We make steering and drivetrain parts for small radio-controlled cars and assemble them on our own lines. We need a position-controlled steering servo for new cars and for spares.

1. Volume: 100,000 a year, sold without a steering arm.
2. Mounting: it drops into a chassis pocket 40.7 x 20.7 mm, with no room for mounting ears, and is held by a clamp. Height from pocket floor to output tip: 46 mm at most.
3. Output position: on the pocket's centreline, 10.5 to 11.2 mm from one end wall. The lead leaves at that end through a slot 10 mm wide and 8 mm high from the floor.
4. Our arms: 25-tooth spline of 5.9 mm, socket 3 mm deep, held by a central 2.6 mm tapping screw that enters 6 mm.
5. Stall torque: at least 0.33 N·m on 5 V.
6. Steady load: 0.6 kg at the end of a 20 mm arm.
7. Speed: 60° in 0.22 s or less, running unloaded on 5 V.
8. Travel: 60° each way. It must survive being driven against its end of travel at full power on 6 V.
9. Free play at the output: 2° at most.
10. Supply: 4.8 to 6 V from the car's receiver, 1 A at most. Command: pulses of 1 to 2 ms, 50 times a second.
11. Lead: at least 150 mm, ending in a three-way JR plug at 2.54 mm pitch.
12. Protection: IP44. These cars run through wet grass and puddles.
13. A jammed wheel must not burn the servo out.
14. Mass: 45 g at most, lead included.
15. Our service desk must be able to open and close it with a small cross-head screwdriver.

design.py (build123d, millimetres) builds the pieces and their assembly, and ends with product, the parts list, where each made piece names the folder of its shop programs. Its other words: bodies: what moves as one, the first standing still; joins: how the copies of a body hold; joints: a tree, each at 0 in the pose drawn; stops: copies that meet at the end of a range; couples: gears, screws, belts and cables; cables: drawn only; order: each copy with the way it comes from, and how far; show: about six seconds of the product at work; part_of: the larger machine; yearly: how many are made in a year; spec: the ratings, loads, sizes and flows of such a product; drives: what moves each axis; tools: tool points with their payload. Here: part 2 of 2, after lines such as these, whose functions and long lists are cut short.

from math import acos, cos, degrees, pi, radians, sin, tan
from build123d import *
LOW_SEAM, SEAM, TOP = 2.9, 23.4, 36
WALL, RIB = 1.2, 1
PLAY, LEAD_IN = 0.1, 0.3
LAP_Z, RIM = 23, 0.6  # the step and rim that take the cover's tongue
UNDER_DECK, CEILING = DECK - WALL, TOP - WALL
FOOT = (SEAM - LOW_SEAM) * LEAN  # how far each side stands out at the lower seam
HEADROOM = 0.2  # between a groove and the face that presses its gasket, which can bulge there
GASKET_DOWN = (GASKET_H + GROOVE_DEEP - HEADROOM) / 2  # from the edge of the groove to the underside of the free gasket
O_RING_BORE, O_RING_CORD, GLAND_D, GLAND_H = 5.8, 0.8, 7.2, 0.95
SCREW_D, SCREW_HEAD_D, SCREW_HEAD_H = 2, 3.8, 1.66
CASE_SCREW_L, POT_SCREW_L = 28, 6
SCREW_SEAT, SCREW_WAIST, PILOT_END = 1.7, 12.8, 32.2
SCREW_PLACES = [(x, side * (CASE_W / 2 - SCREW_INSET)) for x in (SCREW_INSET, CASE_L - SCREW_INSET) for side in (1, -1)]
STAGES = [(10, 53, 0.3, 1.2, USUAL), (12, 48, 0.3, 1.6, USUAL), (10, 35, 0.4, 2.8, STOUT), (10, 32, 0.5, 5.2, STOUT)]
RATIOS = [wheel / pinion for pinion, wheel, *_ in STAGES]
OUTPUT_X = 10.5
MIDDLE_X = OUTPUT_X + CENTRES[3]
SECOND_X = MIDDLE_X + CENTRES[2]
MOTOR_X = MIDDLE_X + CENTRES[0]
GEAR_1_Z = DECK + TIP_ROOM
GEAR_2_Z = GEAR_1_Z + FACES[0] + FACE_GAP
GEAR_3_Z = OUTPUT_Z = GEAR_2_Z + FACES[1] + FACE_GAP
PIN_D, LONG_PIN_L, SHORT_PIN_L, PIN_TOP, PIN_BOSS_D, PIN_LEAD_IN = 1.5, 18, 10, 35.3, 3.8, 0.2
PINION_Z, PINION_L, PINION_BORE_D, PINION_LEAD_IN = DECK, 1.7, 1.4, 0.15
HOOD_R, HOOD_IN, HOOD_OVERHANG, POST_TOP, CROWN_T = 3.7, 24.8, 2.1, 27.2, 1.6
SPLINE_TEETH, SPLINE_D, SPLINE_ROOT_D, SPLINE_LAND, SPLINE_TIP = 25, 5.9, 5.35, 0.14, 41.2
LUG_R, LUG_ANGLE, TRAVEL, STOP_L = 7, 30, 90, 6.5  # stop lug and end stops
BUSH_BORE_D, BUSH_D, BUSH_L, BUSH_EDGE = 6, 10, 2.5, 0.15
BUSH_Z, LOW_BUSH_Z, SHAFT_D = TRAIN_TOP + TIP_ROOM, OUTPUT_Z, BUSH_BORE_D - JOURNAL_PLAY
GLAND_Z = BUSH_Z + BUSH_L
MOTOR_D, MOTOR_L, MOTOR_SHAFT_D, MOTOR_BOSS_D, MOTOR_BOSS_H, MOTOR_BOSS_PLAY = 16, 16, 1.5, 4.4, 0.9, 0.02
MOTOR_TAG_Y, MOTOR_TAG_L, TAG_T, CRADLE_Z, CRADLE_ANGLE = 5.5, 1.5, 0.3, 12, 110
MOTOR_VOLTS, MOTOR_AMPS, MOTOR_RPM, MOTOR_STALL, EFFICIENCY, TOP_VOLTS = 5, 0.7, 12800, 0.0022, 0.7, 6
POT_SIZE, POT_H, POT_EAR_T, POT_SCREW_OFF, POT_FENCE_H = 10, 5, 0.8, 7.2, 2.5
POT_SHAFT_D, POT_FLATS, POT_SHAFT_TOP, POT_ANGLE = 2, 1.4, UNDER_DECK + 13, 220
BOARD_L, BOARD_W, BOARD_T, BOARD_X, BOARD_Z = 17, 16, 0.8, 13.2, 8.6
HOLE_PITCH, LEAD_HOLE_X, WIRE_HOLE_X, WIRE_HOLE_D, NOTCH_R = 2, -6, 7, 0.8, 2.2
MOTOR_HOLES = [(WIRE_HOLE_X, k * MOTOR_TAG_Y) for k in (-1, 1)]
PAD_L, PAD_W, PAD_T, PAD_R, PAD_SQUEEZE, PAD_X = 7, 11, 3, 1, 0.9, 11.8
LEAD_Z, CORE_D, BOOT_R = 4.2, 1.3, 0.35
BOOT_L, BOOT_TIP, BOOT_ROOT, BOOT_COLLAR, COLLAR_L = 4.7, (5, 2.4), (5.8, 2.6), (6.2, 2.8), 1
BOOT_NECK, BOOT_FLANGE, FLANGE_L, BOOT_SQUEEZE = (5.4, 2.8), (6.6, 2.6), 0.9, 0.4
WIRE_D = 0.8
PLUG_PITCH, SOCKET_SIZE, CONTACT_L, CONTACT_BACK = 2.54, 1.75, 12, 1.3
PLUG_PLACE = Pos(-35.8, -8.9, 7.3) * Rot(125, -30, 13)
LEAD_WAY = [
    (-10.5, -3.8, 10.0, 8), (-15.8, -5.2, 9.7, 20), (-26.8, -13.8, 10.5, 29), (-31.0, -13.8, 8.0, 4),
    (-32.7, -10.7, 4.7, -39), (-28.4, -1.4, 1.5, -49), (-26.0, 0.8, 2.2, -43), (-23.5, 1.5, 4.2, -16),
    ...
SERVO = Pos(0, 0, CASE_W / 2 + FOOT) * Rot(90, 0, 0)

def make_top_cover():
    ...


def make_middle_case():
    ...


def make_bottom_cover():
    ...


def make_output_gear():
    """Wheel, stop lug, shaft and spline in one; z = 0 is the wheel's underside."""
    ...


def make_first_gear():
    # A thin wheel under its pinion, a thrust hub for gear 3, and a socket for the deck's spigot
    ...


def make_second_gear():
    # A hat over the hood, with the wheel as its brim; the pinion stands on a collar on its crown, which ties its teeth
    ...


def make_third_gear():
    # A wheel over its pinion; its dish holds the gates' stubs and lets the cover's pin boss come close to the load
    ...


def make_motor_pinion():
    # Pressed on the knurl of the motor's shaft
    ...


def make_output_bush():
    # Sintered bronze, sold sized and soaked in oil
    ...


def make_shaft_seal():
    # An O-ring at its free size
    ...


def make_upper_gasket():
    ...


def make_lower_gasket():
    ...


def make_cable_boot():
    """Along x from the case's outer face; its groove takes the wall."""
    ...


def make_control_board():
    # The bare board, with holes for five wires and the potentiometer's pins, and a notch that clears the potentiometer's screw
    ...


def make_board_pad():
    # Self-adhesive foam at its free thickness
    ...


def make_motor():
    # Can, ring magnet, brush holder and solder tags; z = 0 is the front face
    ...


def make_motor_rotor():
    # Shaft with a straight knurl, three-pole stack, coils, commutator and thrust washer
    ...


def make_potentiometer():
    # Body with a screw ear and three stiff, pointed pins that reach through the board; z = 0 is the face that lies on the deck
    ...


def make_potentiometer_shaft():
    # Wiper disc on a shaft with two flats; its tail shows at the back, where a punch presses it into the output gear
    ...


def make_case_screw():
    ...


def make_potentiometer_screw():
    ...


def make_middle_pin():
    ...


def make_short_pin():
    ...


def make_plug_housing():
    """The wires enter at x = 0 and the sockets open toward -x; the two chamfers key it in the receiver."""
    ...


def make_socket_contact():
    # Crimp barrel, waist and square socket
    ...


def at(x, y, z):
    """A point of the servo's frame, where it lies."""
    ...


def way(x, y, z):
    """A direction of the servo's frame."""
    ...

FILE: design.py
def lead_core(k):
    """One core of the lead from its hole in the board to its contact: k is 1 for signal, 0 for supply, -1 for ground."""
    def tangents(points, first, last):
        steps = [(b - a).normalized() for a, b in zip(points, points[1:])]
        return [first, *[(a + b).normalized() for a, b in zip(steps, steps[1:])], last]

    def in_plug(x, y):
        return (PLUG_PLACE * Pos(x, y, 0)).position

    out, into = Vector(-1, 0, 0), in_plug(-1, 0) - in_plug(0, 0)
    middle = [Vector(at(-FOOT - BOOT_L, 0, LEAD_Z)), *[Vector(row[:3]) for row in LEAD_WAY], in_plug(0, 0)]
    rolls = [0, *[row[3] for row in LEAD_WAY]]
    pitches = [CORE_D] * len(LEAD_WAY) + [1.8]  # the cores fan out toward the plug
    points = []
    for point, along, roll, pitch in zip(middle, tangents(middle, out, into), rolls, pitches):
        up = (Vector(0, 0, 1) - along * along.Z).normalized()
        points.append(point + (up * cos(radians(roll)) + along.cross(up) * sin(radians(roll))) * (k * pitch))
    points.append(in_plug(0, k * PLUG_PITCH))
    inside = [(at(BOARD_X + LEAD_HOLE_X, k * HOLE_PITCH, BOARD_Z), way(0, 0, -1)), (at(WALL + FLANGE_L, k * CORE_D, LEAD_Z), out)]
    stops = [*inside, *zip(points, tangents(points, out, into)), (in_plug(-CONTACT_BACK - 1.9, k * PLUG_PITCH), into)]
    return [["case", [round(v, 3) for v in point], [round(v, 3) for v in along]] for point, along in stops]


def motor_wire(x, y):
    low = UNDER_DECK - MOTOR_L - MOTOR_TAG_L + 0.6
    return [["case", at(BOARD_X + x, y, BOARD_Z), way(0, 0, -1)], ["case", at(BOARD_X + x, y, low + 3.5), way(0, 0, -1)],
            ["case", at(BOARD_X + x + 3.5, y, low), way(1, 0, 0)], ["case", at(MOTOR_X - TAG_T / 2, y, low), way(1, 0, 0)]]


if __name__ == "__main__":
    case_screw, bush, contact = make_case_screw(), make_output_bush(), make_socket_contact()
    assembly = Compound(children=[
        SERVO * make_middle_case(),  # Middle case-1
        SERVO * make_top_cover(),  # Top cover-1
        SERVO * make_bottom_cover(),  # Bottom cover-1
        *[SERVO * Pos(x, y, SCREW_SEAT) * Rot(180, 0, 0) * case_screw for x, y in SCREW_PLACES],  # Case screw
        SERVO * Pos(OUTPUT_X, 0, OUTPUT_Z) * make_output_gear(),  # Output gear-1
        *[SERVO * Pos(OUTPUT_X, 0, z) * bush for z in (BUSH_Z, LOW_BUSH_Z)],  # Output bush
        SERVO * Pos(OUTPUT_X, 0, GLAND_Z + GLAND_H / 2) * make_shaft_seal(),  # Shaft seal-1
        SERVO * Pos(0, 0, LAP_Z - HEADROOM - GASKET_DOWN) * make_upper_gasket(),  # Upper gasket-1
        SERVO * Pos(0, 0, LOW_SEAM - GASKET_DOWN) * make_lower_gasket(),  # Lower gasket-1
        SERVO * Pos(MIDDLE_X, 0, GEAR_3_Z) * make_third_gear(),  # Third gear-1
        SERVO * Pos(SECOND_X, 0, GEAR_2_Z) * make_second_gear(),  # Second gear-1
        SERVO * Pos(MIDDLE_X, 0, GEAR_1_Z) * make_first_gear(),  # First gear-1
        SERVO * Pos(MIDDLE_X, 0, PIN_TOP - LONG_PIN_L) * make_middle_pin(),  # Middle pin-1
        SERVO * Pos(SECOND_X, 0, PIN_TOP - SHORT_PIN_L) * make_short_pin(),  # Short pin-1
        SERVO * Pos(MOTOR_X, 0, UNDER_DECK) * make_motor(),  # Motor-1
        SERVO * Pos(MOTOR_X, 0, UNDER_DECK) * make_motor_rotor(),  # Motor rotor-1
        SERVO * Pos(MOTOR_X, 0, PINION_Z + PINION_L) * Rot(180, 0, 180 / STAGES[0][0]) * make_motor_pinion(),  # Motor pinion-1
        SERVO * Pos(OUTPUT_X, 0, UNDER_DECK) * make_potentiometer(),  # Potentiometer-1
        SERVO * Pos(OUTPUT_X, 0, UNDER_DECK) * make_potentiometer_shaft(),  # Potentiometer shaft-1
        SERVO * Pos(OUTPUT_X - POT_SCREW_OFF, 0, UNDER_DECK - POT_H) * Rot(180, 0, 0) * make_potentiometer_screw(),  # Potentiometer screw-1
        SERVO * Pos(BOARD_X, 0, BOARD_Z) * make_control_board(),  # Control board-1
        SERVO * Pos(PAD_X, 0, BOARD_Z - PAD_T) * make_board_pad(),  # Board pad-1
        SERVO * Pos(-FOOT, 0, LEAD_Z) * make_cable_boot(),  # Cable boot-1
        PLUG_PLACE * make_plug_housing(),  # Plug housing-1
        *[PLUG_PLACE * Pos(-CONTACT_BACK, k * PLUG_PITCH, 0) * contact for k in (1, 0, -1)],  # Socket contact
    ])

RATIO = RATIOS[0] * RATIOS[1] * RATIOS[2] * RATIOS[3]
STALL = round(MOTOR_STALL * RATIO * EFFICIENCY, 2)  # on 5 V
TOP_STALL = round(STALL * TOP_VOLTS / MOTOR_VOLTS, 2)  # on 6 V
MOTOR_OHMS = round(MOTOR_VOLTS / MOTOR_AMPS, 1)
STEADY = 1 / 3  # the share of the stall current that the motor bears for long
ARM = 20
ABOVE, BELOW = way(0, 0, 1), way(0, 0, -1)
MOTOR_UNIT = f"brushed DC motor {MOTOR_D} x {MOTOR_L}, 4.8 to 6 V; on 5 V 12800 rpm, 2.2 mN m at 0.7 A stall; 1.5 mm knurled shaft"
POT_UNIT = f"servo potentiometer 5 kOhm linear over {POT_ANGLE} degrees, 10 x 10, 2 mm flatted shaft, long board pins"
PLUG_UNIT = "JR servo plug, 3 way, 2.54 mm pitch, 3 A, with crimp sockets"
CASE_SCREWS = [f"Case screw-{k}" for k in (1, 2, 3, 4)]

product = {
    "name": "RC car steering servo",
    "yearly": 100000,
    "pieces": {
        "Middle case": {"folder": "middle_case", "material": "ABS", "finish": "#26262a plastic"},
        "Top cover": {"folder": "top_cover", "material": "ABS", "finish": "#26262a plastic"},
        "Bottom cover": {"folder": "bottom_cover", "material": "ABS", "finish": "#26262a plastic"},
        "Output gear": {"folder": "output_gear", "material": "PA6-GF30", "finish": "#e4e2c4 plastic"},
        "Third gear": {"folder": "third_gear", "material": "PA6-GF30", "finish": "#e4e2c4 plastic"},
        "Second gear": {"folder": "second_gear", "material": "PA6-GF30", "finish": "#e4e2c4 plastic"},
        "First gear": {"folder": "first_gear", "material": "acetal (POM)", "finish": "white plastic"},
        "Motor pinion": {"folder": "motor_pinion", "material": "brass C360", "finish": "brass"},
        "Upper gasket": {"folder": "upper_gasket", "material": "silicone", "finish": "black rubber"},
        "Lower gasket": {"folder": "lower_gasket", "material": "silicone", "finish": "black rubber"},
        "Cable boot": {"folder": "cable_boot", "material": "TPE", "finish": "black rubber"},
        "Control board": {"folder": "control_board", "material": "FR4", "finish": "green plastic"},
        "Board pad": {"folder": "board_pad", "material": "foam", "finish": "dark grey foam"},
        "Case screw": {"bought": f"TAPPING {SCREW_D}x{CASE_SCREW_L}"},
        "Potentiometer screw": {"bought": f"TAPPING {SCREW_D}x{POT_SCREW_L}"},
        "Middle pin": {"bought": f"hardened and ground dowel pin {PIN_D} x {LONG_PIN_L}", "material": "bearing steel 100Cr6", "finish": "steel", "grams": 0.25},
        "Short pin": {"bought": f"hardened and ground dowel pin {PIN_D} x {SHORT_PIN_L}", "material": "bearing steel 100Cr6", "finish": "steel", "grams": 0.14},
        "Output bush": {"bought": f"oil-filled sintered bronze bush {BUSH_BORE_D} x {BUSH_D} x {BUSH_L}", "material": "sintered bronze", "finish": "bronze", "grams": 0.85},
        "Shaft seal": {"bought": f"ORING {O_RING_BORE}x{O_RING_CORD}", "material": "rubber NBR", "finish": "black rubber"},
        "Motor": {"bought": MOTOR_UNIT, "material": "steel", "finish": "zinc steel", "grams": 10.5},
        "Motor rotor": {"bought": MOTOR_UNIT, "material": "steel", "finish": "copper", "grams": 4.5},
        "Potentiometer": {"bought": POT_UNIT, "material": "PBT-GF30", "finish": "black plastic", "grams": 1},
        "Potentiometer shaft": {"bought": POT_UNIT, "material": "brass", "finish": "brass", "grams": 0.4},
        "Plug housing": {"bought": PLUG_UNIT, "material": "PA6", "finish": "#303032 plastic", "grams": 0.2},
        "Socket contact": {"bought": PLUG_UNIT, "material": "phosphor bronze", "finish": "gold", "grams": 0.07},
    },
    "bodies": {
        "case": ["Middle case-1", "Top cover-1", "Bottom cover-1"],
        "output": ["Output gear-1", "Potentiometer shaft-1"],
        "third gear": ["Third gear-1"],
        "second gear": ["Second gear-1"],
        "first gear": ["First gear-1"],
        "rotor": ["Motor rotor-1", "Motor pinion-1"],
    },
    "joins": [
        ["Output bush-1", "Top cover-1", "press"],
        ["Output bush-2", "Middle case-1", "press"],
        *[[pin, "Middle case-1", "press"] for pin in ("Middle pin-1", "Short pin-1")],
        ["Potentiometer-1", "Control board-1", "solder"],
        ["Motor pinion-1", "Motor rotor-1", "press"],
        ["Potentiometer shaft-1", "Output gear-1", "press"],  # only four ribs press, on the flats
        ["Motor-1", "Middle case-1", "glue"],
        ["Board pad-1", "Control board-1", "glue"],  # self-adhesive
        ["Cable boot-1", "Middle case-1", "clamp"],
    ],
    "joints": [
        {"name": "output", "type": "hinge", "on": "case", "moves": "output", "at": at(OUTPUT_X, 0, BUSH_Z), "axis": ABOVE, "range": [-TRAVEL, TRAVEL]},
        {"name": "third gear", "type": "hinge", "on": "case", "moves": "third gear", "at": at(MIDDLE_X, 0, GEAR_3_Z + 3), "axis": ABOVE},
        {"name": "second gear", "type": "hinge", "on": "case", "moves": "second gear", "at": at(SECOND_X, 0, POST_TOP + 2), "axis": ABOVE},
        {"name": "first gear", "type": "hinge", "on": "case", "moves": "first gear", "at": at(MIDDLE_X, 0, GEAR_1_Z + 1), "axis": ABOVE},
        {"name": "rotor", "type": "hinge", "on": "case", "moves": "rotor", "at": at(MOTOR_X, 0, UNDER_DECK), "axis": ABOVE},
    ],
    "stops": [{"joint": "output", "at": end, "between": ["Output gear-1", "Top cover-1"]} for end in (-TRAVEL, TRAVEL)],
    "couples": [
        {"follows": "third gear", "drive": "output", "ratio": -RATIOS[3], "between": ["Third gear-1", "Output gear-1"]},
        {"follows": "second gear", "drive": "third gear", "ratio": -RATIOS[2], "between": ["Second gear-1", "Third gear-1"]},
        {"follows": "first gear", "drive": "second gear", "ratio": -RATIOS[1], "between": ["First gear-1", "Second gear-1"]},
        {"follows": "rotor", "drive": "first gear", "ratio": -RATIOS[0], "between": ["Motor pinion-1", "First gear-1"]},
    ],
    # On 5 V
    "drives": [{"joint": "output", "by": ["Motor-1", "Motor rotor-1"], "rated": round(STALL * STEADY, 2), "peak": STALL, "speed": round(MOTOR_RPM * 6 / RATIO)}],
    "tools": [{"on": "Output gear-1", "at": at(OUTPUT_X - ARM, 0, SPLINE_TIP), "payload_kg": 0.6}],
    # Supply: 4.8 to 6 V and up to 1 A from the car's receiver, on the red and brown cores (26 AWG, 2 A) to J1.
    # Logic rail: 3.3 V and 10 mA from regulator U2, for controller U1 and the potentiometer.
    # Command: pulses of 1 to 2 ms at 50 Hz on the yellow core, through J1 and R1 to U1; R6 holds the line low when nothing drives it.
    # Motor: 0.85 A at stall on 6 V, from the interlocked MOSFET bridge Q1 to Q4 (4 A) through J2 and the two red wires (28 AWG).
    # R7 and R8 keep the low side of each leg off while its high side switches on.
    # C5 to C7 suppress its brushes. Plus on OUT1, which goes to the tag marked plus, turns the spline the way in which the wiper's voltage rises.
    # Potentiometer: ground, wiper and 3.3 V on its own three pins, soldered into the board; U1 reads the wiper, which C4 filters.
    # U1's program closes the position loop, keeps clear of the stops and cuts a long stall back to the steady current.
    # Ahead of each reversal it brakes the motor to rest by shorting it through the bridge.
    # There is no holding brake and no stop button: without pulses or supply the bridge lets the motor go.
    "cables": [
        *[{"d": CORE_D, "finish": f"{colour} plastic", "through": lead_core(k)} for k, colour in ((1, "#f9ae2b"), (0, "#e0403a"), (-1, "#80504a"))],
        *[{"d": WIRE_D, "finish": "red plastic", "through": motor_wire(*hole)} for hole in MOTOR_HOLES],
    ],
    "order": [
        # The gearbox is built and closed from above; a clamp then holds the cover against its gasket until the screws are in.
        {"put": ["Middle case-1"]},
        {"put": ["First gear-1"], "path": [way(0, 0, SEAM + PLAY - GEAR_1_Z), way(0, 25, 0)]},  # under the hood, and down onto its spigot
        {"put": ["Middle pin-1", "Short pin-1"], "from": ABOVE, "travel": 20},  # with an anvil under the hood
        {"put": ["Output bush-2"], "from": ABOVE, "travel": 15},
        {"put": ["Second gear-1"], "from": ABOVE, "travel": 15},
        {"put": ["Output gear-1"], "from": ABOVE, "travel": 15},
        {"put": ["Third gear-1"], "from": ABOVE, "travel": 20},  # teeth, pins, shaft and spline are then greased
        {"put": ["Upper gasket-1"], "from": ABOVE, "travel": 22},
        {"group": "lid", "steps": [{"put": ["Top cover-1"]}, {"put": ["Shaft seal-1"], "from": BELOW, "travel": 18}, {"put": ["Output bush-1"], "from": BELOW, "travel": 18}]},
        {"put": ["@lid"], "from": ABOVE, "travel": 25},
        # The case is turned over once, into a nest that backs the spline and holds it at its centre.
        {"put": ["Potentiometer-1", "Potentiometer shaft-1"], "from": BELOW, "travel": 35},  # the shaft is pressed home by its tail
        {"put": ["Potentiometer screw-1"], "from": BELOW, "travel": 25},
        {"group": "drive", "steps": [{"put": ["Motor-1", "Motor rotor-1"]}, {"put": ["Motor pinion-1"], "from": ABOVE, "travel": 5}]},
        {"put": ["@drive"], "from": BELOW, "travel": 30},
        # The board comes programmed, with lead and motor wires soldered in. It drops over the potentiometer's pins;
        # these and the motor's two tags are soldered from the open side, and the joints are lacquered.
        {"put": ["Control board-1"], "from": BELOW, "travel": 15},
        {"put": ["Cable boot-1"], "from": BELOW, "travel": 8},
        {"put": ["Board pad-1"], "from": BELOW, "travel": 12},
        {"group": "floor", "steps": [{"put": ["Bottom cover-1"]}, {"put": ["Lower gasket-1"], "from": ABOVE, "travel": 8}]},  # grease keeps it in its groove
        {"put": ["@floor"], "from": BELOW, "travel": 12},
        {"put": CASE_SCREWS, "from": BELOW, "travel": 32},
        {"put": ["Plug housing-1", "Socket contact-1", "Socket contact-2", "Socket contact-3"], "from": [-1, 0, 0], "travel": 15},  # a teaching pulse then stores the centre
    ],
    "show": [
        {"move": {"output": 60}, "seconds": 0.8},
        {"move": {"output": -60}, "seconds": 1.2},
        {"move": {"output": 85}, "seconds": 1.4},
        {"move": {"output": -85}, "seconds": 1.6},
        {"move": {"output": 0}, "seconds": 1},
    ],
    "part_of": "radio-controlled car",
    # Against splash: two gaskets, which pass inside the screws, the shaft's O-ring and the boot.
    "spec": {"grams": 37, "volts": TOP_VOLTS, "watts": round(TOP_VOLTS**2 / MOTOR_OHMS, 1), "ip": 44,
             "work": [{"drive": "rotor", "by": "motor", "out": "output", "travel": 2 * TRAVEL, "newtons": 350, "rated": 1000 * MOTOR_STALL}],
             "loads": [{"joint": "output", "newton_metres": TOP_STALL},
                       {"on": "Output gear-1", "newtons": round(1000 * TOP_STALL / ARM), "way": [0, 0, -1], "at": at(OUTPUT_X, 0, SPLINE_TIP - 1)}]},
}
